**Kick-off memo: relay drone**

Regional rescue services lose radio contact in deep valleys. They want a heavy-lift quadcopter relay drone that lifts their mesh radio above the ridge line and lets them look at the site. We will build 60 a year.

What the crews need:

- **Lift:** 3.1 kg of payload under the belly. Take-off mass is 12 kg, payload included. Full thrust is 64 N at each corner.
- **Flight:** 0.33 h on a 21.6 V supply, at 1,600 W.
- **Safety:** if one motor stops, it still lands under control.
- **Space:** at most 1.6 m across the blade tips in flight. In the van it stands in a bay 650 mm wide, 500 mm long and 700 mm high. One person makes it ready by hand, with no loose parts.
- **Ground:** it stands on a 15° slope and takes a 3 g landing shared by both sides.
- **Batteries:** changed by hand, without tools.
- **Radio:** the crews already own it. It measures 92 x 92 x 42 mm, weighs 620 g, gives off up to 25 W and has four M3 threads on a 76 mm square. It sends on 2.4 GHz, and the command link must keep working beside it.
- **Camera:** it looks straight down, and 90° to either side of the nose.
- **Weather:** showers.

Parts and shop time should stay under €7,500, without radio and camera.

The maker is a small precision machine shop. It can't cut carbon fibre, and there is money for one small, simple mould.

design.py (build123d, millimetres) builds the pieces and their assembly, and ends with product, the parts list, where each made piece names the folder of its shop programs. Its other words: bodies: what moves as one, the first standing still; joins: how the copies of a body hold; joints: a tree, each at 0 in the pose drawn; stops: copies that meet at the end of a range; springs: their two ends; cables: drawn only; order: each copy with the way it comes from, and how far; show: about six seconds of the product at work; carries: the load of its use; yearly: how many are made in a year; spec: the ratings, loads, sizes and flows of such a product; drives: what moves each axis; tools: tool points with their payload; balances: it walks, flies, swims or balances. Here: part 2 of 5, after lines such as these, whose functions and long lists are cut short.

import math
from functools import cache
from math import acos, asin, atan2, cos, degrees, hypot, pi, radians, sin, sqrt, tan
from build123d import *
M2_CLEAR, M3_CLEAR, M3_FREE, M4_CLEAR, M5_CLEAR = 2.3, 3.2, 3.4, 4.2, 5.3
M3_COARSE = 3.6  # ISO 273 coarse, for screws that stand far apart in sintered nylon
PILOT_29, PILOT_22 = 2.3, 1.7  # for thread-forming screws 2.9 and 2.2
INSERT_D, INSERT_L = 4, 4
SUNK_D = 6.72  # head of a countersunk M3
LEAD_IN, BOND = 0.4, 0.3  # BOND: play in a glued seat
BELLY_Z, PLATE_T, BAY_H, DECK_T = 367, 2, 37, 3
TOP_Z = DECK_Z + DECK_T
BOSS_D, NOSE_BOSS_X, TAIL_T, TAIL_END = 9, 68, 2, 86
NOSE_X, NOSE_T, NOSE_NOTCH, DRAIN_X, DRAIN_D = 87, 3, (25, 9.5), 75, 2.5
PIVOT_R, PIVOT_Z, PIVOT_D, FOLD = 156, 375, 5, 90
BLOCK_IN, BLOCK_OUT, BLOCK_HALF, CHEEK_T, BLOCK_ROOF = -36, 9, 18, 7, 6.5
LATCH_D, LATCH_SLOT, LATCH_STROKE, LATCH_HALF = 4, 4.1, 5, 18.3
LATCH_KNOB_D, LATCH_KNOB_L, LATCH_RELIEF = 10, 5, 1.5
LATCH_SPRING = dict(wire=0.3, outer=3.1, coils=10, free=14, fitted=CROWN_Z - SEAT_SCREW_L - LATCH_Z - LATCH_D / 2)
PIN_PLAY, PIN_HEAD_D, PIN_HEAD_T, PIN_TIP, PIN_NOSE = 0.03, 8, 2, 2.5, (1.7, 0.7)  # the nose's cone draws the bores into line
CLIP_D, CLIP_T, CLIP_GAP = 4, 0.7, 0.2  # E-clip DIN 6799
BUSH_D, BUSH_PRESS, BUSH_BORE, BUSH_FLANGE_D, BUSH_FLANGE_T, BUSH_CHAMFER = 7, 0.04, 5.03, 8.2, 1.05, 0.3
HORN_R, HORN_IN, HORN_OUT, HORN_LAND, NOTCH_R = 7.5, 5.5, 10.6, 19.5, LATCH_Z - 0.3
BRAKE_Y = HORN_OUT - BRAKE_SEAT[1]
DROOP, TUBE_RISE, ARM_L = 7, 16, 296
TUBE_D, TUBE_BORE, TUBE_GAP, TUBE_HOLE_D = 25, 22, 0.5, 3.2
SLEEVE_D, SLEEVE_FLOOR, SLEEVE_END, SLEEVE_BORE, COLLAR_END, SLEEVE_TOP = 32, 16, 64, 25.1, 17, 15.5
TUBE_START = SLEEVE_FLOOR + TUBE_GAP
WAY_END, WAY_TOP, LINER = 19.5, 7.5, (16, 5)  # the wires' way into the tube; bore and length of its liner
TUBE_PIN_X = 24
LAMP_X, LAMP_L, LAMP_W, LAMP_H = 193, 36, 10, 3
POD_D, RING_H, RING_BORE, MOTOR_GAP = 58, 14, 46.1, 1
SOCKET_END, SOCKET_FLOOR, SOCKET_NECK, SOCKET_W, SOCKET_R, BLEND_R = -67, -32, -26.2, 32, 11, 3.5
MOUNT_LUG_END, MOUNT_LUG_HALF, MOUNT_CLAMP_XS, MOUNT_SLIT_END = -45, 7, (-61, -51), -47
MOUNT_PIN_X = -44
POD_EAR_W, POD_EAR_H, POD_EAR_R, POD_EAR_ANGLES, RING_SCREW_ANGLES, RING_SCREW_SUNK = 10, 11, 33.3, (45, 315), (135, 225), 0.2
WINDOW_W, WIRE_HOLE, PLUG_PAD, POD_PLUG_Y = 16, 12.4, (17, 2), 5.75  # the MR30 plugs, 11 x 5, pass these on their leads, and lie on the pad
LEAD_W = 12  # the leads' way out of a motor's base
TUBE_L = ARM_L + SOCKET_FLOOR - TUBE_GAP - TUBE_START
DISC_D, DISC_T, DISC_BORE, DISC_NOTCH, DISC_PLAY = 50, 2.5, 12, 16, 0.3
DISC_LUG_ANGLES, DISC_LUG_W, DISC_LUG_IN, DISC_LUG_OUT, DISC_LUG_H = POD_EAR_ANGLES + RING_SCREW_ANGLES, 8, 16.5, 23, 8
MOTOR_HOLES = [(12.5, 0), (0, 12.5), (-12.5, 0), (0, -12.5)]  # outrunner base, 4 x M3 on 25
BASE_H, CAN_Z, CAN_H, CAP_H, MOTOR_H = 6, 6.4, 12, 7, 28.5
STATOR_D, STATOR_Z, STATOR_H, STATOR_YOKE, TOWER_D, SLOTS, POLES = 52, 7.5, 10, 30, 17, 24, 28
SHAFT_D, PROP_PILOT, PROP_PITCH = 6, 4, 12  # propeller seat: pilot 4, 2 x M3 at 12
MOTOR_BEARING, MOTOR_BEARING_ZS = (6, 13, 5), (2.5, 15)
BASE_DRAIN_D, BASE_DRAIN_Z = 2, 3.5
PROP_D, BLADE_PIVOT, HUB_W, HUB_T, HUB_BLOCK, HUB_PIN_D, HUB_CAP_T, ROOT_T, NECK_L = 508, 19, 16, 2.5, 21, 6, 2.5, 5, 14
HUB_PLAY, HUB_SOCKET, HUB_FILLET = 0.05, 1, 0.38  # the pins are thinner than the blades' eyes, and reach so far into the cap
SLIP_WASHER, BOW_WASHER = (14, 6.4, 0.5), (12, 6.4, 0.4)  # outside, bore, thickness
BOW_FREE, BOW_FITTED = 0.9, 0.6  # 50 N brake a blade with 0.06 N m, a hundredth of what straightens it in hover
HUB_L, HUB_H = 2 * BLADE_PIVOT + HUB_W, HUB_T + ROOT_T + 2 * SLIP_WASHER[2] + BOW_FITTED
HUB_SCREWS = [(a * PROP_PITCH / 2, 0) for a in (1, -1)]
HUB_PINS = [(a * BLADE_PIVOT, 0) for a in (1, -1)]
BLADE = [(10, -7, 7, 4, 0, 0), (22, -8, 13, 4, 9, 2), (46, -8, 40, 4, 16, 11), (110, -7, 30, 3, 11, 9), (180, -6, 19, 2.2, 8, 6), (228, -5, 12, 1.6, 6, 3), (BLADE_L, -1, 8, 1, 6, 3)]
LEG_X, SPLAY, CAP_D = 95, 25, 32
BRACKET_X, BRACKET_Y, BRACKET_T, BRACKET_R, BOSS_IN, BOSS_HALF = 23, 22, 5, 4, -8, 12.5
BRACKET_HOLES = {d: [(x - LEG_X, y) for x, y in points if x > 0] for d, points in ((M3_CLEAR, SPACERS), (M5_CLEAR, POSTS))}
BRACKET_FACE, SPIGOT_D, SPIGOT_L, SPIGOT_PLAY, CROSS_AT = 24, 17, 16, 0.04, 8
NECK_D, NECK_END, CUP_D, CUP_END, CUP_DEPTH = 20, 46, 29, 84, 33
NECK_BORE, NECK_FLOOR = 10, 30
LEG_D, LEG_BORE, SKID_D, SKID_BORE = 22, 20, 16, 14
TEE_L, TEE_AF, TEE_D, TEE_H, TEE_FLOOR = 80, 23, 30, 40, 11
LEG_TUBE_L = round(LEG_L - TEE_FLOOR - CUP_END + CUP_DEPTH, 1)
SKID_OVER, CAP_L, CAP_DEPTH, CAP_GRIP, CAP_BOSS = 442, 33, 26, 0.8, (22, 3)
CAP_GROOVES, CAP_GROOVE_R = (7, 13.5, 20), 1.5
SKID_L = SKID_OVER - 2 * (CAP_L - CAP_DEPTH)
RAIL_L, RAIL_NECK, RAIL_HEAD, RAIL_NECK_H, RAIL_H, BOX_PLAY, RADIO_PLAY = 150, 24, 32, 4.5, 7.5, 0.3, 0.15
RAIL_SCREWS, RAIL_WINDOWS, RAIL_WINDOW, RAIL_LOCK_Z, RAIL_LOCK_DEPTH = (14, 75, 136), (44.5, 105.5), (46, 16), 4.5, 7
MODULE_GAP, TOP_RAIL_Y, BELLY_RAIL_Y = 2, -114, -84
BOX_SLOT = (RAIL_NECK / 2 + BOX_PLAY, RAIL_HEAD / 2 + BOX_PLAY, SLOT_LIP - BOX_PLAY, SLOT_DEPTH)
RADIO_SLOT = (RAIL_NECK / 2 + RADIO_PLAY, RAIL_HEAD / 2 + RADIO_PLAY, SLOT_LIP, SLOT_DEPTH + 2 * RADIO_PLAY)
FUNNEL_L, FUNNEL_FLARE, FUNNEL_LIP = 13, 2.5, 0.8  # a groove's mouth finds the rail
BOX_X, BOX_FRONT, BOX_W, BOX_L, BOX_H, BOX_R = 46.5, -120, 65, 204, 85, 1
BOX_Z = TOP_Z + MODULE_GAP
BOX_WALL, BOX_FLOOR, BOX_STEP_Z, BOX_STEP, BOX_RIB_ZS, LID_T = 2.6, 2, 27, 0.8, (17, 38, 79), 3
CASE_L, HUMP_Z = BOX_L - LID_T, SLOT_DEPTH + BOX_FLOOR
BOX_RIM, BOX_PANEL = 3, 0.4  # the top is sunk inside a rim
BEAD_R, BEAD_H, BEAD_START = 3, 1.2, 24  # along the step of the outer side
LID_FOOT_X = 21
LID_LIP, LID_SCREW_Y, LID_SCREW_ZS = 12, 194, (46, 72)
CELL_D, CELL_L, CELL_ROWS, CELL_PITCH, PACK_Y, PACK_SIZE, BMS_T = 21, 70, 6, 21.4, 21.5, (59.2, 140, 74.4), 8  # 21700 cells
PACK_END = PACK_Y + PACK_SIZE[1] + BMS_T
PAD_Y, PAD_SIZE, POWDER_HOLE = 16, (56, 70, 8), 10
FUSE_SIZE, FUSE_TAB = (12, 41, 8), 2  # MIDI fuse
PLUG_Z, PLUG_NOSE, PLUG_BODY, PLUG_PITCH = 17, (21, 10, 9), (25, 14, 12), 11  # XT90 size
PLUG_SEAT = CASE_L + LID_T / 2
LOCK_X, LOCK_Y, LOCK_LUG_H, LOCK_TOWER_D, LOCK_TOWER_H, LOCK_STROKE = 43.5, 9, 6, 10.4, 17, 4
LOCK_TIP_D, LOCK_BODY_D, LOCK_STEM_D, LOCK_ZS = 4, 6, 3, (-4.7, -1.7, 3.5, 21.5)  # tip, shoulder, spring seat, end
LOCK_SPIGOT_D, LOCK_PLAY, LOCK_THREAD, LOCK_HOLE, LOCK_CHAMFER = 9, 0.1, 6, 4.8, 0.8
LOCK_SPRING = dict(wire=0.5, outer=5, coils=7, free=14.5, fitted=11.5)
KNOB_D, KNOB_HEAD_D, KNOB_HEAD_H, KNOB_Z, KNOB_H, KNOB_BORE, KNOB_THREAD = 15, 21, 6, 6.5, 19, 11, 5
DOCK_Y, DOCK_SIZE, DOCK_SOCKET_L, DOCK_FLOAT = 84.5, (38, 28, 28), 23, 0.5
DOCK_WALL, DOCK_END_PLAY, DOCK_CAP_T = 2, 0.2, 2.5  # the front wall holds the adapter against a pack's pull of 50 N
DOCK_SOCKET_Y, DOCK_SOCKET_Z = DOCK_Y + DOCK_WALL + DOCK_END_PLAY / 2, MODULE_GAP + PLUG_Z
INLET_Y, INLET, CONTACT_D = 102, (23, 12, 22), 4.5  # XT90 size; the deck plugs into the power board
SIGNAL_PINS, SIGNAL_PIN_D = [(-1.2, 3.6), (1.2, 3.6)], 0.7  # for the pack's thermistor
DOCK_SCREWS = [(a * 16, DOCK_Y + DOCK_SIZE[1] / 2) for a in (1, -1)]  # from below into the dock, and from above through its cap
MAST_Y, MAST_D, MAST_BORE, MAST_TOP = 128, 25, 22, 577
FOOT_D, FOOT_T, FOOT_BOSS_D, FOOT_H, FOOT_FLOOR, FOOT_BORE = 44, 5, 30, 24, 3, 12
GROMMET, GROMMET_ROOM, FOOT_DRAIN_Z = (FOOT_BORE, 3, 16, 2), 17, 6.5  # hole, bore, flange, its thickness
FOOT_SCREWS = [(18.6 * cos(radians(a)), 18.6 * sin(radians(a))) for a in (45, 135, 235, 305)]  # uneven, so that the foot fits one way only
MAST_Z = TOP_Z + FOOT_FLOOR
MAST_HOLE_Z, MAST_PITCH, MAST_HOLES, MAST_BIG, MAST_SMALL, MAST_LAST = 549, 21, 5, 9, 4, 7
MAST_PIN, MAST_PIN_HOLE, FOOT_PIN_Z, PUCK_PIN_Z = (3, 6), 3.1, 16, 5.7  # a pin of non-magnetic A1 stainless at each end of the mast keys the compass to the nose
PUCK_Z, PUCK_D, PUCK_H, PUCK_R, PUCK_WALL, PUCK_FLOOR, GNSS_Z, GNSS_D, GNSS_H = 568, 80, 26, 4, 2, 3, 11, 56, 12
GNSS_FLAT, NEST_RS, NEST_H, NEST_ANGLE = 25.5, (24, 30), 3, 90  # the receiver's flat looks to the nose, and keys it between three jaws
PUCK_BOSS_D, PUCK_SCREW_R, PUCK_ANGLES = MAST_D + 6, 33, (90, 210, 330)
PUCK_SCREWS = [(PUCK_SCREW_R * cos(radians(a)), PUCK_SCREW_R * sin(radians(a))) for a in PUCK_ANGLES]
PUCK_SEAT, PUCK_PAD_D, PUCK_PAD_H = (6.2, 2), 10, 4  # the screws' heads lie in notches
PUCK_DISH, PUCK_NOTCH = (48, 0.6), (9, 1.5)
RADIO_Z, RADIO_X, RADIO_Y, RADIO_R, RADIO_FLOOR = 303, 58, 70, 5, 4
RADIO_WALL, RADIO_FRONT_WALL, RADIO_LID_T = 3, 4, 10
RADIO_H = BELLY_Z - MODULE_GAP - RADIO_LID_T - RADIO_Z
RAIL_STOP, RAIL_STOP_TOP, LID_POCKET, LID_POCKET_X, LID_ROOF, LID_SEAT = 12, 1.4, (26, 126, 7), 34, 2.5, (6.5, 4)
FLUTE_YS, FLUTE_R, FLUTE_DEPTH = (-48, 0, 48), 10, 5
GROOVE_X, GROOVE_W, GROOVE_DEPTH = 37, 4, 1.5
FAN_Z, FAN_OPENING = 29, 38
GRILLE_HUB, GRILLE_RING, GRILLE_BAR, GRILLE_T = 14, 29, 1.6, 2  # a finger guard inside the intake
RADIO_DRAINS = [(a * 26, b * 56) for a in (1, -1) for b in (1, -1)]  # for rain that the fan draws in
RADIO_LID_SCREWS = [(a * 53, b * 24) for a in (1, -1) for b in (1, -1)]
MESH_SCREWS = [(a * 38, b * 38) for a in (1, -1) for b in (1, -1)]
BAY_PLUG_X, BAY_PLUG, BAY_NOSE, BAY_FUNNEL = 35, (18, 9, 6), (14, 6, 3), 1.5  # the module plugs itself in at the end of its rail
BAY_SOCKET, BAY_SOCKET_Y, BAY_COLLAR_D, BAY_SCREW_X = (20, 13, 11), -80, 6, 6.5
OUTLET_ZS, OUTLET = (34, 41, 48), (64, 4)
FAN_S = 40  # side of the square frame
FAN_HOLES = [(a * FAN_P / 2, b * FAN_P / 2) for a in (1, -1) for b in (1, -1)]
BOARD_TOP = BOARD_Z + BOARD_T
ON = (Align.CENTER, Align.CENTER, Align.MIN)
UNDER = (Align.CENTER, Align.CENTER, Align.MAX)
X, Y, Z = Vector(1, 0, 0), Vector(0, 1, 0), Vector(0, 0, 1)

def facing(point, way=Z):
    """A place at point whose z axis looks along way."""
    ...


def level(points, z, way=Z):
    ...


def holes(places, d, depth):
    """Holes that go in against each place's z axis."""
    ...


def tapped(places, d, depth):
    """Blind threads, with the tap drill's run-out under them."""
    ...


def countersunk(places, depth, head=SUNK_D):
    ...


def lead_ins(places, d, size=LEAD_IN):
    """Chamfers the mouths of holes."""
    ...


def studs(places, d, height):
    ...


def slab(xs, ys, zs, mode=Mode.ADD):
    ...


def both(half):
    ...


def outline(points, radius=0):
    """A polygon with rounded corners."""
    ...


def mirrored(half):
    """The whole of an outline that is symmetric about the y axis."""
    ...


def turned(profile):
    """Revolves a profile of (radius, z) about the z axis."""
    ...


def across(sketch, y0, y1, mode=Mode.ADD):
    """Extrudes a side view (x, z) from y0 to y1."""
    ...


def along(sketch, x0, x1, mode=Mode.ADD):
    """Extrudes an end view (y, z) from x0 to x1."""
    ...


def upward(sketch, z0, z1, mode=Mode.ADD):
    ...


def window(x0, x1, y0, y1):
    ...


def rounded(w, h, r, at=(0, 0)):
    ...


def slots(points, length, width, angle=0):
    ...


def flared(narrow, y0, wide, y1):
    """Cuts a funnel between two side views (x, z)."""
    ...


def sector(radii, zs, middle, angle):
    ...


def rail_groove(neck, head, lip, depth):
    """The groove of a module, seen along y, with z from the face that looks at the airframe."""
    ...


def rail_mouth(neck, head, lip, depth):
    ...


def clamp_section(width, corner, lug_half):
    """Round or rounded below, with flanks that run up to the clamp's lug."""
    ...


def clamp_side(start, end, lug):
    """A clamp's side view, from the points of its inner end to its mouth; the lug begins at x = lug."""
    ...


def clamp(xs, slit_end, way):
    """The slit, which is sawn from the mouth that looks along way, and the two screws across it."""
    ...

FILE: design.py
def pivot_pin_profile():
    r, head, groove = (PIVOT_D - PIN_PLAY) / 2, PIN_HEAD_D / 2, 2 * BLOCK_HALF + CLIP_GAP
    end = groove + CLIP_T + 0.05 + PIN_TIP
    return [(0, end), (r - PIN_NOSE[1], end), (r, end - PIN_NOSE[0]), (r, end - PIN_TIP), (CLIP_D / 2, end - PIN_TIP), (CLIP_D / 2, groove), (r, groove), (r, 0), (head, 0), (head, -PIN_HEAD_T), (0, -PIN_HEAD_T)]


@cache
def make_pivot_pin():
    with BuildPart() as pin:
        turned(pivot_pin_profile())
    return pin.part


def bush_profile():
    r, length = (BUSH_D + BUSH_PRESS) / 2, BRAKE_Y - HORN_IN
    return [(BUSH_BORE / 2, length), (r - BUSH_CHAMFER, length), (r, length - BUSH_CHAMFER), (r, 0), (BUSH_FLANGE_D / 2, 0), (BUSH_FLANGE_D / 2, -BUSH_FLANGE_T), (BUSH_BORE / 2, -BUSH_FLANGE_T)]


@cache
def make_pivot_bush():
    with BuildPart() as bush:
        turned(bush_profile())
        lead_ins([facing((0, 0, BRAKE_Y - HORN_IN)), facing((0, 0, -BUSH_FLANGE_T), -Z)], BUSH_BORE, BUSH_CHAMFER)
    return bush.part


def latch_bar_half():
    """One end: M3 for the knob, with a relief before the shoulder."""
    end = LATCH_HALF + LATCH_KNOB_L
    return [(0, end), (1.1, end), (1.5, end - LEAD_IN), (1.5, LATCH_HALF + LATCH_RELIEF), (1.15, LATCH_HALF + LATCH_RELIEF), (1.15, LATCH_HALF), (LATCH_D / 2, LATCH_HALF)]


@cache
def make_latch_bar():
    with BuildPart() as bar:
        turned(latch_bar_half() + [(r, -z) for r, z in reversed(latch_bar_half())])
    return bar.part


def latch_knob_profile():
    r = LATCH_KNOB_D / 2
    return [(1.5, LATCH_KNOB_L), (r - 1, LATCH_KNOB_L), (r, LATCH_KNOB_L - 1), (r, 2), (r - 2, 2), (r - 2, 0), (1.5, 0)]


@cache
def make_latch_knob():
    with BuildPart() as knob:
        turned(latch_knob_profile())
    return knob.part


def tube(outer, bore, length):
    with BuildPart() as part:
        Cylinder(outer / 2, length, align=ON)
        Cylinder(bore / 2, length, align=ON, mode=Mode.SUBTRACT)
    return part.part


@cache
def make_latch_spring():
    return tube(LATCH_SPRING["outer"], LATCH_SPRING["outer"] - 2 * LATCH_SPRING["wire"], LATCH_SPRING["fitted"])


# ---------------------------------------------------------------- arm and motor pod

# x from the tube's inner end, the side that the hole is on
TUBE_HOLES = [(TUBE_PIN_X - TUBE_START, Y), (TUBE_PIN_X - TUBE_START, -Y), (ARM_L + MOUNT_PIN_X - TUBE_START, -Z), (LAMP_X - TUBE_START, Z)]


@cache
def make_arm_tube():
    with BuildPart() as arm:
        studs([facing((0, 0, 0), X)], TUBE_D, TUBE_L)
        holes([facing((TUBE_L, 0, 0), X)], TUBE_BORE, TUBE_L)
        holes([facing(X * x + way * TUBE_D / 2, way) for x, way in TUBE_HOLES], TUBE_HOLE_D, 4)
    return arm.part


@cache
def make_tube_liner():
    with BuildPart() as liner:
        add(tube(TUBE_BORE - 0.1, *LINER))
        fillet(liner.edges().filter_by(GeomType.CIRCLE).sort_by(SortBy.RADIUS)[:2], 2)
    return liner.part


@cache
def make_arm_lamp():
    with BuildPart() as lamp:
        upward(rounded(LAMP_L, LAMP_W, 2), TUBE_D / 2 - 2, TUBE_D / 2 + LAMP_H)
        fillet(lamp.faces().sort_by(Axis.Z)[-1].edges(), 1.2)
        holes([facing((LAMP_L, 0, 0), X)], TUBE_D + 0.04, 2 * LAMP_L)
        studs([facing((0, 0, TUBE_BORE / 2))], TUBE_HOLE_D - BOND, 2)  # it lines the lead's hole
    return lamp.part


def radial(angles, radius, z=0):
    return [facing((radius * cos(a), radius * sin(a), z), (cos(a), sin(a), 0)) for a in map(radians, angles)]


MOUNT_PIN = facing((MOUNT_PIN_X, 0, -SOCKET_W / 2), -Z)
WEB_Z, WIRE_HOLE_END = RING_H / 2 - DISC_T, 1.5 - RING_BORE / 2
# seat, countersink and depth of the four radial screws
POD_SINKS = [(radial(POD_EAR_ANGLES, POD_EAR_R), SUNK_D, POD_EAR_R - RING_BORE / 2 + 1), (radial(RING_SCREW_ANGLES, POD_D / 2), SUNK_D + 2 * RING_SCREW_SUNK, (POD_D - RING_BORE) / 2 + 1)]


def socket_section():
    return clamp_section(SOCKET_W, SOCKET_R, MOUNT_LUG_HALF)


def socket_side():
    return clamp_side(lambda z: (SOCKET_NECK, z), SOCKET_END, MOUNT_LUG_END)


def socket_plan():
    """Above and below the ring it keeps clear of the motors."""
    with BuildSketch() as sketch:
        add(window(SOCKET_END, SOCKET_NECK, *both(SOCKET_W / 2)))
        Circle(POD_D / 2 + MOTOR_GAP, mode=Mode.SUBTRACT)
    return sketch.sketch


def ring_plan(ears=False):
    """The ring and the socket, blended into each other."""
    with BuildSketch() as sketch:
        Circle(POD_D / 2)
        add(window(SOCKET_END, 0, *both(SOCKET_W / 2)))
        for angle in POD_EAR_ANGLES if ears else ():
            add(Rot(0, 0, angle) * rounded(POD_EAR_R, POD_EAR_W, 1, (POD_EAR_R / 2, 0)))
        fillet([v for v in sketch.vertices() if abs(hypot(v.X, v.Y) - POD_D / 2) < 1e-4 and abs(v.Y) > 1], BLEND_R)
    return sketch.sketch


def lead_window():
    return rounded(RING_BORE / 2 - DISC_NOTCH, WINDOW_W, 3.3, ((RING_BORE / 2 + DISC_NOTCH) / 2, 0))


@cache
def make_motor_mount():
    """The upper motor is screwed to its web. The lower one's plate closes it from below, and thrust presses that on to its seat."""
    with BuildPart() as ring:
        upward(ring_plan(), -RING_H / 2, RING_H / 2)
        upward(ring_plan(ears=True), -POD_EAR_H / 2, POD_EAR_H / 2)
        slab((SOCKET_END, SOCKET_NECK), both(POD_D), both(RING_H), Mode.SUBTRACT)
    with BuildPart() as mount:
        along(socket_section(), SOCKET_END, SOCKET_NECK)
        across(socket_side(), -SOCKET_W / 2, SOCKET_W / 2, Mode.INTERSECT)
        holes([facing((0, 0, a * (RING_H / 2 + MOTOR_H)), a * Z) for a in (1, -1)], POD_D + 2 * MOTOR_GAP, MOTOR_H)
        add(ring.part)
        holes([facing((SOCKET_END, 0, 0), -X)], SLEEVE_BORE, SOCKET_FLOOR - SOCKET_END)
        chamfer(mount.faces().sort_by(Axis.X)[0].inner_wires()[0].edges(), LEAD_IN)
        holes([facing((0, 0, -RING_H / 2), -Z)], RING_BORE, RING_H - DISC_T)
        holes([facing((0, 0, -RING_H / 2), -Z)], DISC_D + DISC_PLAY, DISC_T)
        studs([facing((0, 0, WEB_Z), -Z)], *PLUG_PAD)
        holes([facing((SOCKET_FLOOR, 0, 0), -X)], WIRE_HOLE, WIRE_HOLE_END - SOCKET_FLOOR)
        holes(level(MOTOR_HOLES, RING_H / 2), M3_CLEAR, DISC_T)
        upward(lead_window(), WEB_Z, RING_H / 2, Mode.SUBTRACT)
        for places, head, depth in POD_SINKS:
            countersunk(places, depth, head)
        clamp(MOUNT_CLAMP_XS, MOUNT_SLIT_END, -1)
        holes([MOUNT_PIN], 3, SOCKET_W / 2)
    return mount.part


def disc_lugs():
    with BuildSketch() as sketch:
        with PolarLocations(DISC_LUG_IN + DISC_LUG_W / 2, len(DISC_LUG_ANGLES), DISC_LUG_ANGLES[0]):
            Rectangle(DISC_LUG_W, DISC_LUG_W)
        Circle(DISC_LUG_OUT, mode=Mode.INTERSECT)
    return sketch.sketch


def disc_outline():
    with BuildSketch() as sketch:
        Circle(DISC_D / 2)
        add(rounded(20, LEAD_W, 3.5, (DISC_NOTCH + 10, 0)), mode=Mode.SUBTRACT)
    return sketch.sketch


@cache
def make_motor_plate():
    """The lower motor stands on z = 0; the four lugs reach into the mount's ring."""
    with BuildPart() as plate:
        upward(disc_outline(), -DISC_T, 0)
        upward(disc_lugs(), -DISC_T - DISC_LUG_H, -DISC_T)
        holes(level(MOTOR_HOLES, 0), M3_CLEAR, DISC_T)
        holes([facing((0, 0, 0))], DISC_BORE, DISC_T)
        holes(radial(DISC_LUG_ANGLES, DISC_LUG_OUT, -RING_H / 2), 3, DISC_LUG_OUT - DISC_LUG_IN)
    return plate.part


@cache
def make_motor_base():
    r, seat, (low, high), width = POD_D / 2, MOTOR_BEARING[1] / 2, MOTOR_BEARING_ZS, MOTOR_BEARING[2]
    with BuildPart() as base:
        turned([(seat, 0), (r - 0.8, 0), (r, 0.8), (r, BASE_H), (r - 1.5, BASE_H), (r - 1.5, 2), (15.5, 2), (15.5, 4.8), (10, 4.8), (10, STATOR_Z), (TOWER_D / 2, STATOR_Z),
                (TOWER_D / 2, high + width), (seat, high + width), (seat, high), (seat - 1, high), (seat - 1, low + width), (seat, low + width)])
        holes(level(MOTOR_HOLES, 4.8), 3, 4.8)
        upward(rounded(10, LEAD_W, 2, (DISC_NOTCH + 5, 0)), 0, 2, Mode.SUBTRACT)
        holes(radial(DISC_LUG_ANGLES, r, BASE_DRAIN_Z), BASE_DRAIN_D, 2)
    return base.part


@cache
def make_motor_stator():
    with BuildPart() as stator:
        with BuildSketch(Plane.XY.offset(STATOR_Z)):
            Circle(STATOR_YOKE / 2)
            with PolarLocations(STATOR_D / 2 - 6.1, SLOTS):
                Rectangle(12, 2)
            with PolarLocations(STATOR_D / 2 - 0.7, SLOTS):
                Rectangle(1.2, 5)
            Circle(TOWER_D / 2, mode=Mode.SUBTRACT)
        extrude(amount=STATOR_H)
    return stator.part


@cache
def make_motor_winding():
    """The coils and their end turns, as one ring round the stator's teeth."""
    with BuildPart() as winding:
        revolve(Plane.XZ * rounded(8, STATOR_H + 5, 2, (STATOR_YOKE / 2 + 5, STATOR_Z + STATOR_H / 2)), Axis.Z)
        with Locations((0, 0, STATOR_Z)), PolarLocations(STATOR_D / 2 - 6, SLOTS):
            Box(12, 2, STATOR_H, align=ON, mode=Mode.SUBTRACT)
    return winding.part


@cache
def make_motor_can():
    """The steel flux ring with its magnets."""
    with BuildPart() as can:
        with BuildSketch(Plane.XY.offset(CAN_Z)):
            Circle(POD_D / 2)
            Circle(POD_D / 2 - 1, mode=Mode.SUBTRACT)
            with PolarLocations(STATOR_D / 2 + 1.3, POLES):
                Rectangle(1.8, 4.6)
        extrude(amount=CAN_H)
    return can.part


@cache
def make_motor_bell():
    r, z = POD_D / 2, CAN_Z + CAN_H
    grooves = [p for h in (2.2, 4.4) for p in ((r, z + h - 0.4), (r - 0.5, z + h), (r, z + h + 0.4))]
    with BuildPart() as bell:
        turned([(SHAFT_D / 2, 20.5), (4.5, 20.5), (4.5, 22), (10, 22), (12, 24), (r - 2, 23), (r - 2, z), (r, z), *grooves, (r, z + CAP_H - 0.6), (r - 1, z + CAP_H), (12, MOTOR_H - 1.5), (11, MOTOR_H), (SHAFT_D / 2, MOTOR_H)])
        holes(level([(y, x) for x, y in HUB_SCREWS], MOTOR_H), 3, MOTOR_H - 22)
    return bell.part


@cache
def make_motor_shaft():
    r, low = SHAFT_D / 2, MOTOR_BEARING_ZS[0]
    with BuildPart() as shaft:
        turned([(0, low - 1.6), (r + 1, low - 1.6), (r + 1, low - 0.1), (r - 0.02, low - 0.1), (r - 0.02, 20.5), (r, 20.5), (r, MOTOR_H), (PROP_PILOT / 2 - 0.02, MOTOR_H), (PROP_PILOT / 2 - 0.02, MOTOR_H + 4), (0, MOTOR_H + 4)])
    return shaft.part


@cache
def make_motor_bearing():
    bore, outer, width = MOTOR_BEARING
    with BuildPart() as bearing:
        add(tube(outer, bore, width))
        for z in (0, width - 0.3):
            add(Pos(0, 0, z) * tube(outer - 2, bore + 2.2, 0.3), mode=Mode.SUBTRACT)
    return bearing.part


# ---------------------------------------------------------------- propeller


def hub_outline():
    return slots([(0, 0)], HUB_L, HUB_W)


def hub_pins():
    with BuildSketch() as sketch:
        with Locations(*HUB_PINS):
            Circle((HUB_PIN_D - HUB_PLAY) / 2)
    return sketch.sketch


def hub_block():
    return window(*both(HUB_BLOCK / 2), *both(HUB_W / 2))


@cache
def make_prop_hub():
    with BuildPart() as hub:
        upward(hub_outline(), 0, HUB_T)
        upward(hub_block(), HUB_T, HUB_H)
        upward(hub_pins(), HUB_T, HUB_H + HUB_SOCKET)
        fillet([e for e in hub.edges().filter_by_position(Axis.Z, HUB_T, HUB_T) if e.bounding_box().max.Y > 0 > e.bounding_box().min.Y and abs(e.center().X) < BLADE_PIVOT + HUB_PIN_D / 2], HUB_FILLET)
        holes(level(HUB_PINS, HUB_H + HUB_SOCKET), 3, HUB_H + HUB_SOCKET)
        holes(level(HUB_SCREWS, HUB_H), M3_CLEAR, HUB_H)
        holes([facing((0, 0, HUB_H))], PROP_PILOT, HUB_H)
    return hub.part


def hub_cap_outline():
    with BuildSketch() as sketch:
        add(hub_outline())
        with Locations(*((a * 12.5, b * (HUB_W / 2 + 2.5)) for a in (1, -1) for b in (1, -1))):
            Circle(4.5, mode=Mode.SUBTRACT)
    return sketch.sketch


@cache
def make_hub_cap():
    """It is screwed down on the pins, which stand in its sockets, so that it takes half of each blade's pull."""
    with BuildPart() as cap:
        upward(hub_cap_outline(), 0, HUB_CAP_T)
        holes(level(HUB_PINS + HUB_SCREWS, HUB_CAP_T), M3_FREE, HUB_CAP_T)
        holes(level(HUB_PINS, 0, -Z), HUB_PIN_D, HUB_SOCKET)
        holes([facing((0, 0, HUB_CAP_T))], PROP_PILOT + 1, HUB_CAP_T)
    return cap.part


@cache
def make_bow_washer():
    """As the cap presses it down."""
    outer, bore, t = BOW_WASHER
    with BuildSketch() as bow:
        with BuildLine():
            for z in (0, t):
                ThreePointArc((-outer / 2 - 0.1, z), (0, z + BOW_FITTED - t), (outer / 2 + 0.1, z))
            for x in both(outer / 2 + 0.1):
                Line((x, 0), (x, t))
        make_face()
    with BuildPart() as washer:
        across(bow.sketch, -outer, outer)
        add(tube(outer, bore, BOW_FREE), mode=Mode.INTERSECT)
    return washer.part


def aerofoil(x, trailing, leading, thickness, pitch, pivot, hand):
    """A cambered section across the blade; the leading edge is the high one."""
    def point(t, side):
        y = leading + (trailing - leading) * t
        half = thickness * 1.3 * sqrt(t) * (1 - t) + 0.15 * t
        camber = 0.12 * (leading - trailing) * t * (1 - t) * min(pitch / 9, 1)
        return Vector(x, hand * y, (y - pivot) * tan(radians(pitch)) + camber + side * half)

    stations = [(1 - cos(pi * k / 6)) / 2 for k in range(7)]
    upper, lower = ([point(t, side) for t in stations] for side in (1, -1))
    return Face(Wire([Edge.make_spline(upper), Edge.make_line(upper[-1], lower[-1]), Edge.make_spline(lower[::-1])]))


def blade(hand):
    with BuildPart() as part:
        loft([aerofoil(*row, hand) for row in BLADE], ruled=True)
        Cylinder(HUB_W / 2, ROOT_T)
        slab((0, NECK_L), both(HUB_W / 2), both(ROOT_T / 2))
        Cylinder(HUB_PIN_D / 2, ROOT_T, mode=Mode.SUBTRACT)
    return part.part


@cache
def make_upper_blade():
    return blade(-1)


@cache
def make_lower_blade():
    return blade(1)  # the other hand, so that the pair's torques cancel


# ---------------------------------------------------------------- landing gear

LEG_ON_BRACKET = Rot(0, 180 - SPLAY, 0)  # z runs down the leg
CROSS_SCREW = LEG_ON_BRACKET * facing((0, BOSS_HALF, BRACKET_FACE - CROSS_AT), Y)


def bracket_flange():
    return rounded(2 * BRACKET_X, 2 * BRACKET_Y, BRACKET_R)


def bracket_boss():
    return rounded(BRACKET_X - BOSS_IN, 2 * BOSS_HALF, BRACKET_R, ((BRACKET_X + BOSS_IN) / 2, 0))


@cache
def make_leg_bracket():
    face = LEG_ON_BRACKET * Pos(0, 0, BRACKET_FACE)
    with BuildPart() as bracket:
        upward(bracket_flange(), -BRACKET_T, 0)
        upward(bracket_boss(), -BRACKET_FACE - BRACKET_T, 0)
        with Locations(face):
            Box(4 * BRACKET_X, 2 * BRACKET_Y, BRACKET_FACE, align=ON, mode=Mode.SUBTRACT)
        holes([face], SPIGOT_D, SPIGOT_L + 1)
        with Locations(face):
            Cone(SPIGOT_D / 2 - 1, SPIGOT_D / 2 + LEAD_IN, 1 + LEAD_IN, align=UNDER, mode=Mode.SUBTRACT)
        for d, points in BRACKET_HOLES.items():
            holes(level(points, 0), d, BRACKET_T)
        holes([CROSS_SCREW], M4_CLEAR, BOSS_HALF)
        holes([CROSS_SCREW], 4, 2 * BOSS_HALF)
    return bracket.part


def leg_socket_profile():
    spigot, neck, cup, top = (SPIGOT_D - SPIGOT_PLAY) / 2, NECK_D / 2, CUP_D / 2, BRACKET_FACE - SPIGOT_L
    return [(0, top), (spigot - 0.8, top), (spigot, top + 0.8), (spigot, BRACKET_FACE), (neck + 1.5, BRACKET_FACE), (neck + 1.5, BRACKET_FACE + 3), (neck, BRACKET_FACE + 12), (neck, NECK_END),
            (cup - 1, NECK_END), (cup, NECK_END + 1), (cup, CUP_END - 0.6), (cup - 0.6, CUP_END), (0, CUP_END)]


@cache
def make_leg_socket():
    with BuildPart() as socket:
        turned(leg_socket_profile())
        holes([facing((0, 0, CUP_END))], LEG_D + BOND, CUP_DEPTH)
        chamfer(socket.faces().sort_by(Axis.Z)[-1].inner_wires()[0].edges(), LEAD_IN)
        holes([facing((0, 0, CUP_END))], NECK_BORE, CUP_END - NECK_FLOOR)
        holes([facing((0, SPIGOT_D, BRACKET_FACE - CROSS_AT), Y)], M4_CLEAR, 2 * SPIGOT_D)
    return socket.part


@cache
def make_leg_tube():
    return tube(LEG_D, LEG_BORE, LEG_TUBE_L)


@cache
def make_skid_tube():
    return tube(SKID_D, SKID_BORE, SKID_L)


@cache
def make_skid_tee():
    """The skid runs along y, and the leg stands on z."""
    with BuildPart() as tee:
        with BuildSketch(Plane.XZ):
            RegularPolygon(TEE_AF / 2, 8, major_radius=False, rotation=22.5)
        extrude(amount=TEE_L / 2, both=True)
        foot = outline(mirrored([(4, 1 - TEE_L / 2), (TEE_AF / 2, -TEE_D / 2), (TEE_AF / 2, TEE_D / 2), (4, TEE_L / 2 - 1)]))
        top = outline(mirrored([(3, -TEE_D / 2 + 1), (TEE_AF / 2, -6), (TEE_AF / 2, 6), (3, TEE_D / 2 - 1)]))
        loft([Pos(0, 0, 4) * foot, Pos(0, 0, TEE_H - 2) * top], ruled=True)
        turned([(0, -4), (TEE_AF / 2 - 1, -4), (TEE_D / 2, TEE_FLOOR), (TEE_D / 2, TEE_H - 1), (TEE_D / 2 - 1, TEE_H), (0, TEE_H)])
        holes([facing((0, 0, TEE_H))], LEG_D + BOND, TEE_H - TEE_FLOOR)
        holes([facing((0, TEE_L / 2, 0), Y)], SKID_D + BOND, TEE_L)
        ends = [tee.faces().sort_by(Axis.Z)[-1], *tee.faces().sort_by(Axis.Y)[:1], *tee.faces().sort_by(Axis.Y)[-1:]]
        chamfer([e for f in ends for e in f.inner_wires()[0].edges()], LEAD_IN)
    return tee.part


def skid_cap_body():
    """The cap's outside, with its mouth on z = 0."""
    boss_d, boss_h = CAP_BOSS
    with BuildPart() as cap:
        Cylinder(CAP_D / 2, CAP_L - boss_h, align=ON)
        fillet(cap.edges().filter_by(GeomType.CIRCLE), 3)
        Cylinder(boss_d / 2, CAP_L, align=ON)
        fillet(cap.faces().sort_by(Axis.Z)[-1].edges(), 1.5)
        with Locations(*((0, 0, z) for z in CAP_GROOVES)):
            Torus(CAP_D / 2 + 0.3, CAP_GROOVE_R, mode=Mode.SUBTRACT)
    return cap.part


@cache
def make_skid_cap():
    with BuildPart() as cap:
        add(skid_cap_body())
        holes([facing((0, 0, 0), -Z)], SKID_D - CAP_GRIP, CAP_DEPTH)
    return cap.part


# ---------------------------------------------------------------- battery


def box_section():
    half = BOX_W / 2
    with BuildSketch() as sketch:
        add(outline(mirrored([(half - BOX_STEP, 0), (half - BOX_STEP, BOX_STEP_Z - BOX_STEP), (half, BOX_STEP_Z), (half, BOX_H)])))
        fillet(sketch.vertices().group_by(Axis.Y)[-1], BOX_R)
    return sketch.sketch


def box_room():
    half, hump = BOX_W / 2 - BOX_WALL, BOX_SLOT[1] + BOX_FLOOR
    return outline(mirrored([(hump, HUMP_Z), (hump, BOX_FLOOR), (half, BOX_FLOOR), (half, BOX_H - BOX_WALL)]))


LID_SCREWS = [facing((a * BOX_W / 2, LID_SCREW_Y, z), a * X) for a in (1, -1) for z in LID_SCREW_ZS]


def make_right_case():
    inside = BOX_W / 2 - BOX_WALL
    with BuildPart() as case:
        across(box_section(), 0, CASE_L)
        chamfer(case.faces().sort_by(Axis.Y)[0].edges(), 0.3)
        for z in BOX_RIB_ZS:  # ribs along the side that faces its neighbour
            slab((-BOX_W / 2 - 1, -inside), (3, CASE_L), (z - 1, z + 1))
        studs([facing((BOX_W / 2 + BEAD_H - BEAD_R, BEAD_START, BOX_STEP_Z), Y)], 2 * BEAD_R, CASE_L - BEAD_START)
        upward(slots([(LOCK_X - 4, LOCK_Y)], 22, 14), 0, LOCK_LUG_H)
        slab((inside, LOCK_X - 4), (LOCK_Y - 7, LOCK_Y + 7), (0, LOCK_LUG_H))
        across(box_room(), BOX_FLOOR, CASE_L, Mode.SUBTRACT)
        for x in (-14, 14):  # ribs and a wall behind the pad
            slab((x - 1, x + 1), (BOX_FLOOR, PAD_Y), (HUMP_Z, BOX_H - BOX_WALL))
        slab(both(inside), (PAD_Y - BOX_FLOOR, PAD_Y), (HUMP_Z, BOX_H - BOX_WALL))
        holes([facing((x, PAD_Y, z), Y) for x in (-22, 0, 22) for z in (20, 70)], POWDER_HOLE, BOX_FLOOR)
        across(rail_groove(*BOX_SLOT), TOP_RAIL_Y - BOX_FRONT, CASE_L, Mode.SUBTRACT)
        holes(level([(LOCK_X, LOCK_Y)], LOCK_LUG_H), LOCK_SPIGOT_D + BOND, LOCK_LUG_H)
        slab(both(LID_FOOT_X + 0.2), (BOX_L - FUNNEL_L - 0.2, CASE_L), (0, HUMP_Z), Mode.SUBTRACT)
        slab(both(BOX_W / 2 - BOX_RIM), (BOX_RIM, CASE_L - BOX_RIM), (BOX_H - BOX_PANEL, BOX_H), Mode.SUBTRACT)
        countersunk(LID_SCREWS, BOX_WALL)
    return case.part


def make_left_case():
    return mirror(make_right_case(), Plane.YZ)

@cache
def make_battery_lid():
    """It closes the case's rear end, carries the plug and the groove's mouth, and presses the pack forward."""
    half, top, (w, h, length) = BOX_W / 2 - BOX_WALL - 0.2, BOX_H - BOX_WALL - 0.2, PLUG_BODY
    with BuildPart() as lid:
        across(box_section(), CASE_L, BOX_L)
        slab(both(half), (CASE_L - LID_LIP, CASE_L), (HUMP_Z + 0.2, top))
        slab(both(half - 6), (CASE_L - LID_LIP, CASE_L), (PLUG_Z + h / 2 + 2, top - 2), Mode.SUBTRACT)
        for a in (1, -1):
            slab((a * (half - 3), a * half), (PACK_END, CASE_L), (LID_SCREW_ZS[0] + 5, LID_SCREW_ZS[1] - 5))
        slab(both((w + BOND) / 2), (CASE_L - LID_LIP, PLUG_SEAT), (PLUG_Z - (h + BOND) / 2, PLUG_Z + (h + BOND) / 2), Mode.SUBTRACT)
        across(rounded(PLUG_NOSE[0] + BOND, PLUG_NOSE[1] + BOND, 2, (0, PLUG_Z)), CASE_L, BOX_L, Mode.SUBTRACT)
        slab(both(LID_FOOT_X), (BOX_L - FUNNEL_L, CASE_L), (0, HUMP_Z + 0.2))
        flared(rail_groove(*BOX_SLOT), BOX_L - FUNNEL_L, rail_mouth(*BOX_SLOT), BOX_L)
        holes([p * Pos(0, 0, half - BOX_W / 2) for p in LID_SCREWS], INSERT_D, 6)
    return lid.part


@cache
def make_cell_pack():
    """Eighteen upright cells in three staggered rows, between two holders."""
    w, length, h = PACK_SIZE
    holder, row = (h - CELL_L) / 2, CELL_PITCH * sqrt(3) / 2
    with BuildPart() as pack:
        for z in (0, h - holder):
            upward(rounded(w, length, 2, (0, length / 2)), z, z + holder)
        studs(level([(a * row, 11 + CELL_PITCH * (k + (a == 0) / 2)) for a in (-1, 0, 1) for k in range(CELL_ROWS)], holder), CELL_D, CELL_L)
    return pack.part


@cache
def make_pack_board():
    w, _, h = PACK_SIZE
    with BuildPart() as board:
        slab(both(w / 2), (0, 2), (0, h))
        slab(both(w / 2), (2, BMS_T), (3, h - 3))
    return board.part


@cache
def make_pack_fuse():
    """It stands upright on the board, in the plus lead."""
    w, length, h = FUSE_SIZE
    with BuildPart() as fuse:
        across(slots([(0, 0)], length, w, 90), 0, FUSE_TAB)
        across(rounded(w, length - 2 * w, 1), FUSE_TAB, h)
    return fuse.part


@cache
def make_pack_pad():
    with BuildPart() as pad:
        upward(rounded(*PAD_SIZE[:2], 3), 0, PAD_SIZE[2])
    return pad.part


@cache
def make_battery_plug():
    """Its shoulder lies on y = 0."""
    with BuildPart() as plug:
        slab(both(PLUG_BODY[0] / 2), (-PLUG_BODY[2], 0), both(PLUG_BODY[1] / 2))
        across(rounded(*PLUG_NOSE[:2], 2), 0, LID_T + PLUG_NOSE[2])
        chamfer(plug.faces().sort_by(Axis.Y)[-1].edges(), 0.8)
        holes([facing((a * PLUG_PITCH / 2, LID_T + PLUG_NOSE[2], 0), Y) for a in (1, -1)], CONTACT_D, 8)
        holes([facing((x, LID_T + PLUG_NOSE[2], z), Y) for x, z in SIGNAL_PINS], SIGNAL_PIN_D + 0.1, 6)
    return plug.part


@cache
def make_dock_socket():
    depth = BOX_FRONT + PLUG_SEAT + LID_T + PLUG_NOSE[2] - DOCK_SOCKET_Y + 0.3
    with BuildPart() as socket:
        slab(both(PLUG_BODY[0] / 2), (0, DOCK_SOCKET_L), both(PLUG_BODY[1] / 2))
        across(rounded(PLUG_NOSE[0] + 0.4, PLUG_NOSE[1] + 0.4, 2), 0, depth, Mode.SUBTRACT)
        studs([facing((a * PLUG_PITCH / 2, depth, 0), -Y) for a in (1, -1)], CONTACT_D - 0.04, 7)
        studs([facing((x, depth, z), -Y) for x, z in SIGNAL_PINS], SIGNAL_PIN_D, 5)
    return socket.part


INLET_TOP = BOARD_TOP + INLET[2]
DOCK_PLUG_L = BOX_Z + PLUG_Z - PLUG_BODY[1] / 2 - INLET_TOP


@cache
def make_dock_plug():
    """The upright leg of the one-piece angle adapter; its nose hangs under z = 0."""
    with BuildPart() as plug:
        upward(rounded(*PLUG_NOSE[:2], 2), -PLUG_NOSE[2], DOCK_PLUG_L)
        chamfer(plug.faces().sort_by(Axis.Z)[0].edges(), 0.8)
    return plug.part


def dock_pocket(more=0):
    return Pos(0, DOCK_SOCKET_Y + DOCK_SOCKET_L / 2) * window(*both((PLUG_BODY[0] + DOCK_FLOAT) / 2 + more), *both((DOCK_SOCKET_L + DOCK_END_PLAY) / 2 + more))


def dock_plan():
    return rounded(*DOCK_SIZE[:2], 2, (0, DOCK_Y + DOCK_SIZE[1] / 2))


@cache
def make_dock():
    """The angle adapter drops in from above and floats sideways. Front and rear wall bear on its socket, so that no push or pull of a pack reaches the power board."""
    h = DOCK_SIZE[2]

    def mouth(more):
        return rounded(PLUG_NOSE[0] + 2 * more, PLUG_NOSE[1] + 2 * more, 2, (0, DOCK_SOCKET_Z))

    with BuildPart() as dock:
        upward(dock_plan(), 0, h)
        upward(dock_pocket(), DOCK_SOCKET_Z - (PLUG_BODY[1] + DOCK_FLOAT) / 2, h, Mode.SUBTRACT)
        chamfer(dock.faces().sort_by(Axis.Z)[-1].inner_wires()[0].edges(), LEAD_IN)
        upward(rounded(PLUG_NOSE[0] + DOCK_FLOAT, PLUG_NOSE[1] + DOCK_FLOAT, 2, (0, INLET_Y)), 0, h, Mode.SUBTRACT)
        across(mouth(DOCK_FLOAT), DOCK_Y, DOCK_Y + DOCK_WALL, Mode.SUBTRACT)
        flared(mouth(DOCK_FLOAT), DOCK_Y + LEAD_IN, mouth(DOCK_FLOAT + LEAD_IN), DOCK_Y)
        holes(level(DOCK_SCREWS, 0, -Z) + level(DOCK_SCREWS, h), PILOT_29, 8)
    return dock.part


@cache
def make_dock_cap():
    """Its pad enters the dock's pocket, and keeps the adapter down in the board's inlet."""
    h = DOCK_SIZE[2]
    with BuildPart() as cap:
        upward(dock_plan(), h, h + DOCK_CAP_T)
        upward(dock_pocket(-BOND / 2), DOCK_SOCKET_Z + (PLUG_BODY[1] + DOCK_FLOAT) / 2, h)
        holes(level(DOCK_SCREWS, h + DOCK_CAP_T), M3_CLEAR, DOCK_CAP_T)
    return cap.part


# diameter and depth, for the pin's body, the spring and the stem
LOCK_BORES = [(LOCK_BODY_D + LOCK_PLAY, LOCK_ZS[2] + LOCK_STROKE), (LOCK_SPRING["outer"] + 0.3, LOCK_ZS[2] + LOCK_SPRING["fitted"]), (LOCK_STEM_D + LOCK_PLAY, LOCK_TOWER_H)]


def lock_barrel_profile():
    spigot, tower = LOCK_SPIGOT_D / 2, LOCK_TOWER_D / 2
    return [(0, 0), (spigot - LEAD_IN, 0), (spigot, LEAD_IN), (spigot, LOCK_LUG_H), (tower, LOCK_LUG_H), (tower, LOCK_TOWER_H), (0, LOCK_TOWER_H)]


@cache
def make_lock_barrel():
    with BuildPart() as barrel:
        turned(lock_barrel_profile())
        for d, depth in LOCK_BORES:
            holes([facing((0, 0, 0), -Z)], d, depth)
    return barrel.part


def lock_pin_profile():
    tip, shoulder, seat, end = LOCK_ZS
    r = LOCK_STEM_D / 2
    return [(0, end), (r - LEAD_IN, end), (r, end - LEAD_IN), (r, seat), (LOCK_BODY_D / 2, seat), (LOCK_BODY_D / 2, shoulder), (LOCK_TIP_D / 2, shoulder), (LOCK_TIP_D / 2, tip + LOCK_CHAMFER), (LOCK_TIP_D / 2 - LOCK_CHAMFER, tip), (0, tip)]


@cache
def make_lock_pin():
    with BuildPart() as pin:
        turned(lock_pin_profile())
    return pin.part


def lock_knob_profile():
    body, head, neck = KNOB_D / 2, KNOB_HEAD_D / 2, KNOB_H - KNOB_HEAD_H
    return [(0, 0), (body - 0.5, 0), (body, 0.5), (body, neck), (head - 0.5, neck), (head, neck + 0.5), (head, KNOB_H - 1.5), (head - 1.5, KNOB_H), (0, KNOB_H)]


@cache
def make_lock_knob():
    depth = LOCK_TOWER_H - KNOB_Z
    with BuildPart() as knob:
        turned(lock_knob_profile())
        holes([facing((0, 0, 0), -Z)], KNOB_BORE, depth)
        tapped([facing((0, 0, depth), -Z)], 3, KNOB_THREAD)
    return knob.part


@cache
def make_lock_spring():
    return tube(LOCK_SPRING["outer"], LOCK_SPRING["outer"] - 2 * LOCK_SPRING["wire"], LOCK_SPRING["fitted"])


# ---------------------------------------------------------------- mast


def mast_foot_profile():
    boss = FOOT_BOSS_D / 2
    return [(0, FOOT_H), (boss - 0.5, FOOT_H), (boss, FOOT_H - 0.5), (boss, FOOT_T), (FOOT_D / 2, FOOT_T), (FOOT_D / 2, 0), (0, 0)]


FOOT_DRAINS = [facing((0, b * FOOT_BOSS_D / 2, FOOT_DRAIN_Z), b * Y) for b in (1, -1)]  # for rain that enters the mast
FOOT_PIN, PUCK_PIN = facing((0, FOOT_BOSS_D / 2, FOOT_PIN_Z), Y), facing((0, PUCK_BOSS_D / 2, PUCK_PIN_Z), Y)


def make_mast_foot():
    with BuildPart() as foot:
        turned(mast_foot_profile())
        holes([facing((0, 0, FOOT_H))], MAST_D + BOND, FOOT_H - FOOT_FLOOR)
        chamfer(foot.faces().sort_by(Axis.Z)[-1].inner_wires()[0].edges(), LEAD_IN)
        holes([facing((0, 0, FOOT_H))], FOOT_BORE, FOOT_H)
        holes(level(FOOT_SCREWS, FOOT_T), 3, FOOT_T)
        holes(FOOT_DRAINS, DRAIN_D, 4)
        holes([FOOT_PIN], MAST_PIN_HOLE, MAST_PIN[1])
    return foot.part


# height above the mast's lower end, diameter, the side that it is drilled from
MAST_DRILLING = [(MAST_HOLE_Z - MAST_Z - k * MAST_PITCH + rise, d, way) for k in range(MAST_HOLES)
                 for rise, d, way in ((0, MAST_BIG, X), (0, MAST_BIG, Y), (MAST_PITCH / 2, MAST_SMALL if k else MAST_LAST, Y))]
MAST_DRILLING += [(FOOT_DRAIN_Z - FOOT_FLOOR, DRAIN_D, Y)]
MAST_PIN_HOLES = [facing((0, MAST_D / 2, z - MAST_Z), Y) for z in (TOP_Z + FOOT_PIN_Z, PUCK_Z + PUCK_PIN_Z)]  # in line, through the rear wall only


def make_mast():
    with BuildPart() as mast:
        add(tube(MAST_D, MAST_BORE, MAST_TOP - MAST_Z))
        for z, d, way in MAST_DRILLING:
            holes([facing(Z * z + way * MAST_D / 2, way)], d, MAST_D)
        holes(MAST_PIN_HOLES, MAST_PIN_HOLE, MAST_PIN[1])
    return mast.part


def gnss_outline(more=0):
    with BuildSketch() as sketch:
        Circle(GNSS_D / 2 + more)
        add(window(*both(GNSS_D), -GNSS_D, -GNSS_FLAT - more), mode=Mode.SUBTRACT)
    return sketch.sketch


def make_puck_base():
    rim, (seat_d, sunk), top = PUCK_D / 2 - PUCK_R - 0.2, PUCK_SEAT, GNSS_Z + NEST_H
    socket = [facing((0, 0, 0), -Z)]
    with BuildPart() as base:
        Cylinder(rim, PUCK_FLOOR, align=ON)
        studs(level(PUCK_SCREWS, 0), PUCK_PAD_D, PUCK_PAD_H)
        Cylinder(rim, top, align=ON, mode=Mode.INTERSECT)
        Cylinder(PUCK_BOSS_D / 2, GNSS_Z, align=ON)
        for angle in PUCK_ANGLES:
            add(sector(NEST_RS, (0, top), angle + 180, NEST_ANGLE))
            upward(Rot(0, 0, angle) * slots([(PUCK_SCREW_R + seat_d / 2, 0)], 2 * seat_d, seat_d), 0, sunk, Mode.SUBTRACT)
        upward(gnss_outline(BOND / 2), GNSS_Z, top, Mode.SUBTRACT)
        loft([Pos(0, 0, top - LEAD_IN) * gnss_outline(BOND / 2), Pos(0, 0, top) * gnss_outline(BOND / 2 + LEAD_IN)], ruled=True, mode=Mode.SUBTRACT)
        holes(socket, MAST_D + BOND, MAST_TOP - PUCK_Z)
        lead_ins(socket, MAST_D + BOND)
        holes(socket, FOOT_BORE, GNSS_Z)
        holes([PUCK_PIN], MAST_PIN_HOLE, MAST_PIN[1])
        holes(level(PUCK_SCREWS, PUCK_PAD_H), M3_FREE, PUCK_PAD_H)
    return base.part


def make_radome():
    with BuildPart() as radome:
        Cylinder(PUCK_D / 2, PUCK_H, align=ON)
        fillet(radome.edges().filter_by(GeomType.CIRCLE), PUCK_R - 0.5)
        holes([facing((0, 0, 0), -Z)], PUCK_D - 2 * PUCK_R, PUCK_H - PUCK_WALL)
        studs(level(PUCK_SCREWS, PUCK_PAD_H), 7.5, PUCK_H - PUCK_WALL - PUCK_PAD_H)
        holes(level(PUCK_SCREWS, PUCK_PAD_H, -Z), PILOT_29, 9)
        holes([facing((0, 0, PUCK_H))], *PUCK_DISH)
        with PolarLocations(PUCK_D / 2 - PUCK_R / 2, len(PUCK_ANGLES), PUCK_ANGLES[0]):
            Box(2 * PUCK_R, *PUCK_NOTCH, align=ON, mode=Mode.SUBTRACT)
    return radome.part


def make_gnss_receiver():
    with BuildPart() as receiver:
        upward(gnss_outline(), 0, 4)
        upward(rounded(36, 36, 4), 4, GNSS_H - 4)
        upward(rounded(25, 25, 3), GNSS_H - 4, GNSS_H)
    return receiver.part


# ---------------------------------------------------------------- relay radio module

RADIO_INSIDE = RADIO_Y - RADIO_FRONT_WALL
BAY_PLUG_Z = BELLY_Z - MODULE_GAP - RADIO_LID_T / 2


def radio_outline():
    with BuildSketch() as sketch:
        Rectangle(2 * RADIO_X, 2 * RADIO_Y)
        with Locations(*((a * (RADIO_X + FLUTE_R - FLUTE_DEPTH), y) for a in (1, -1) for y in FLUTE_YS)):
            Circle(FLUTE_R, mode=Mode.SUBTRACT)
        fillet(sketch.vertices(), RADIO_R)
    return sketch.sketch


def radio_room():
    with BuildSketch() as sketch:
        add(radio_outline())
        offset(amount=-RADIO_WALL)
        Rectangle(2 * RADIO_X, 2 * RADIO_INSIDE, mode=Mode.INTERSECT)
    return sketch.sketch


def radio_outlets():
    return slots([(0, z) for z in OUTLET_ZS], *OUTLET)


def fan_grille():
    with BuildSketch() as sketch:
        Circle(GRILLE_RING / 2)
        Circle(GRILLE_RING / 2 - GRILLE_BAR, mode=Mode.SUBTRACT)
        Circle(GRILLE_HUB / 2)
        for angle in (45, 135):
            Rectangle(FAN_S, GRILLE_BAR, rotation=angle)
    return Pos(0, FAN_Z) * sketch.sketch


def make_radio_housing():
    """Air comes in at the front, with the airstream, runs along the radio's fins and leaves at the back."""
    wall = RADIO_FRONT_WALL / 2 - RADIO_Y
    with BuildPart() as housing:
        upward(radio_outline(), 0, RADIO_H)
        upward(radio_room(), RADIO_FLOOR, RADIO_H, Mode.SUBTRACT)
        studs(level(RADIO_LID_SCREWS, 0), BOSS_D, RADIO_H)
        for x in both(GROOVE_X):
            slab((x - GROOVE_W / 2, x + GROOVE_W / 2), (-RADIO_Y, GROOVE_DEPTH - RADIO_Y), (0, RADIO_H), Mode.SUBTRACT)
        holes([facing((0, -RADIO_Y, FAN_Z), -Y)], FAN_OPENING, RADIO_FRONT_WALL)
        across(fan_grille(), wall - GRILLE_T / 2, wall + GRILLE_T / 2)
        holes([facing((x, -RADIO_Y, FAN_Z + z), -Y) for x, z in FAN_HOLES], M3_CLEAR, RADIO_FRONT_WALL)
        across(radio_outlets(), RADIO_Y - RADIO_FRONT_WALL, RADIO_Y, Mode.SUBTRACT)
        holes(level(MESH_SCREWS, RADIO_FLOOR), M3_COARSE, RADIO_FLOOR)
        holes(level(RADIO_DRAINS, RADIO_FLOOR), DRAIN_D, RADIO_FLOOR)
        holes(level(RADIO_LID_SCREWS, RADIO_H), INSERT_D, INSERT_L + 2)
    return housing.part


def lid_pockets():
    return rounded(*LID_POCKET, (LID_POCKET_X, 0)) + rounded(*LID_POCKET, (-LID_POCKET_X, 0))


def rail_stop():
    return window(*both(RAIL_STOP / 2), BELLY_RAIL_Y + RAIL_L, RADIO_Y)


RADIO_LOCK = facing((0, RADIO_Y, MODULE_GAP - RAIL_LOCK_Z), Y)


def make_radio_lid():
    """z = 0 is the face under the bottom plate; the rail slides in from the front, up to the stop."""
    with BuildPart() as lid:
        upward(radio_outline(), -RADIO_LID_T, 0)
        upward(lid_pockets(), -RADIO_LID_T, -LID_ROOF, Mode.SUBTRACT)
        across(Rot(0, 0, 180) * rail_groove(*RADIO_SLOT), -RADIO_Y, RADIO_Y, Mode.SUBTRACT)
        flared(Rot(0, 0, 180) * rail_groove(*RADIO_SLOT), FUNNEL_L - RADIO_Y, Rot(0, 0, 180) * rail_mouth(*RADIO_SLOT), -RADIO_Y)
        upward(rail_stop(), -RADIO_LID_T, RAIL_STOP_TOP)
        with Locations((BAY_PLUG_X, -RADIO_Y, -RADIO_LID_T / 2)):
            Box(BAY_PLUG[0] + BOND, 2 * BAY_PLUG[1], BAY_PLUG[2] + BOND, mode=Mode.SUBTRACT)
        holes([RADIO_LOCK], M3_FREE, RAIL_STOP)
        holes(level(RADIO_LID_SCREWS, 0), *LID_SEAT)
        holes(level(RADIO_LID_SCREWS, 0), M3_COARSE, RADIO_LID_T)
    return lid.part


def make_radio_plug():
    """Its nose stands out in front of y = 0."""
    with BuildPart() as plug:
        slab(both(BAY_PLUG[0] / 2), (0, BAY_PLUG[1]), both(BAY_PLUG[2] / 2))
        across(rounded(BAY_NOSE[0], BAY_NOSE[2], 1), -BAY_NOSE[1], 0)
        chamfer(plug.faces().sort_by(Axis.Y)[0].edges(), 0.5)
    return plug.part


def make_radio_socket():
    """It hangs under z = 0; its collar lines the plate's hole, and its funnel looks back."""
    w, length, h = BAY_SOCKET
    face, z = -RADIO_Y - BOND - BAY_SOCKET_Y, BAY_PLUG_Z - BELLY_Z

    def mouth(more):
        return rounded(BAY_NOSE[0] + 2 * more, BAY_NOSE[2] + 2 * more, 1, (0, z))

    with BuildPart() as socket:
        slab(both(w / 2), (face - length, face), (-h, 0))
        Cylinder(BAY_COLLAR_D / 2, PLATE_T + 1, align=ON)
        across(mouth(0.2), face - BAY_NOSE[1], face, Mode.SUBTRACT)
        flared(mouth(0.2), face - 2 * BAY_FUNNEL, mouth(0.2 + BAY_FUNNEL), face)
        holes(level([(x, 0) for x in both(BAY_SCREW_X)], 0), 3, 5.5)
    return socket.part
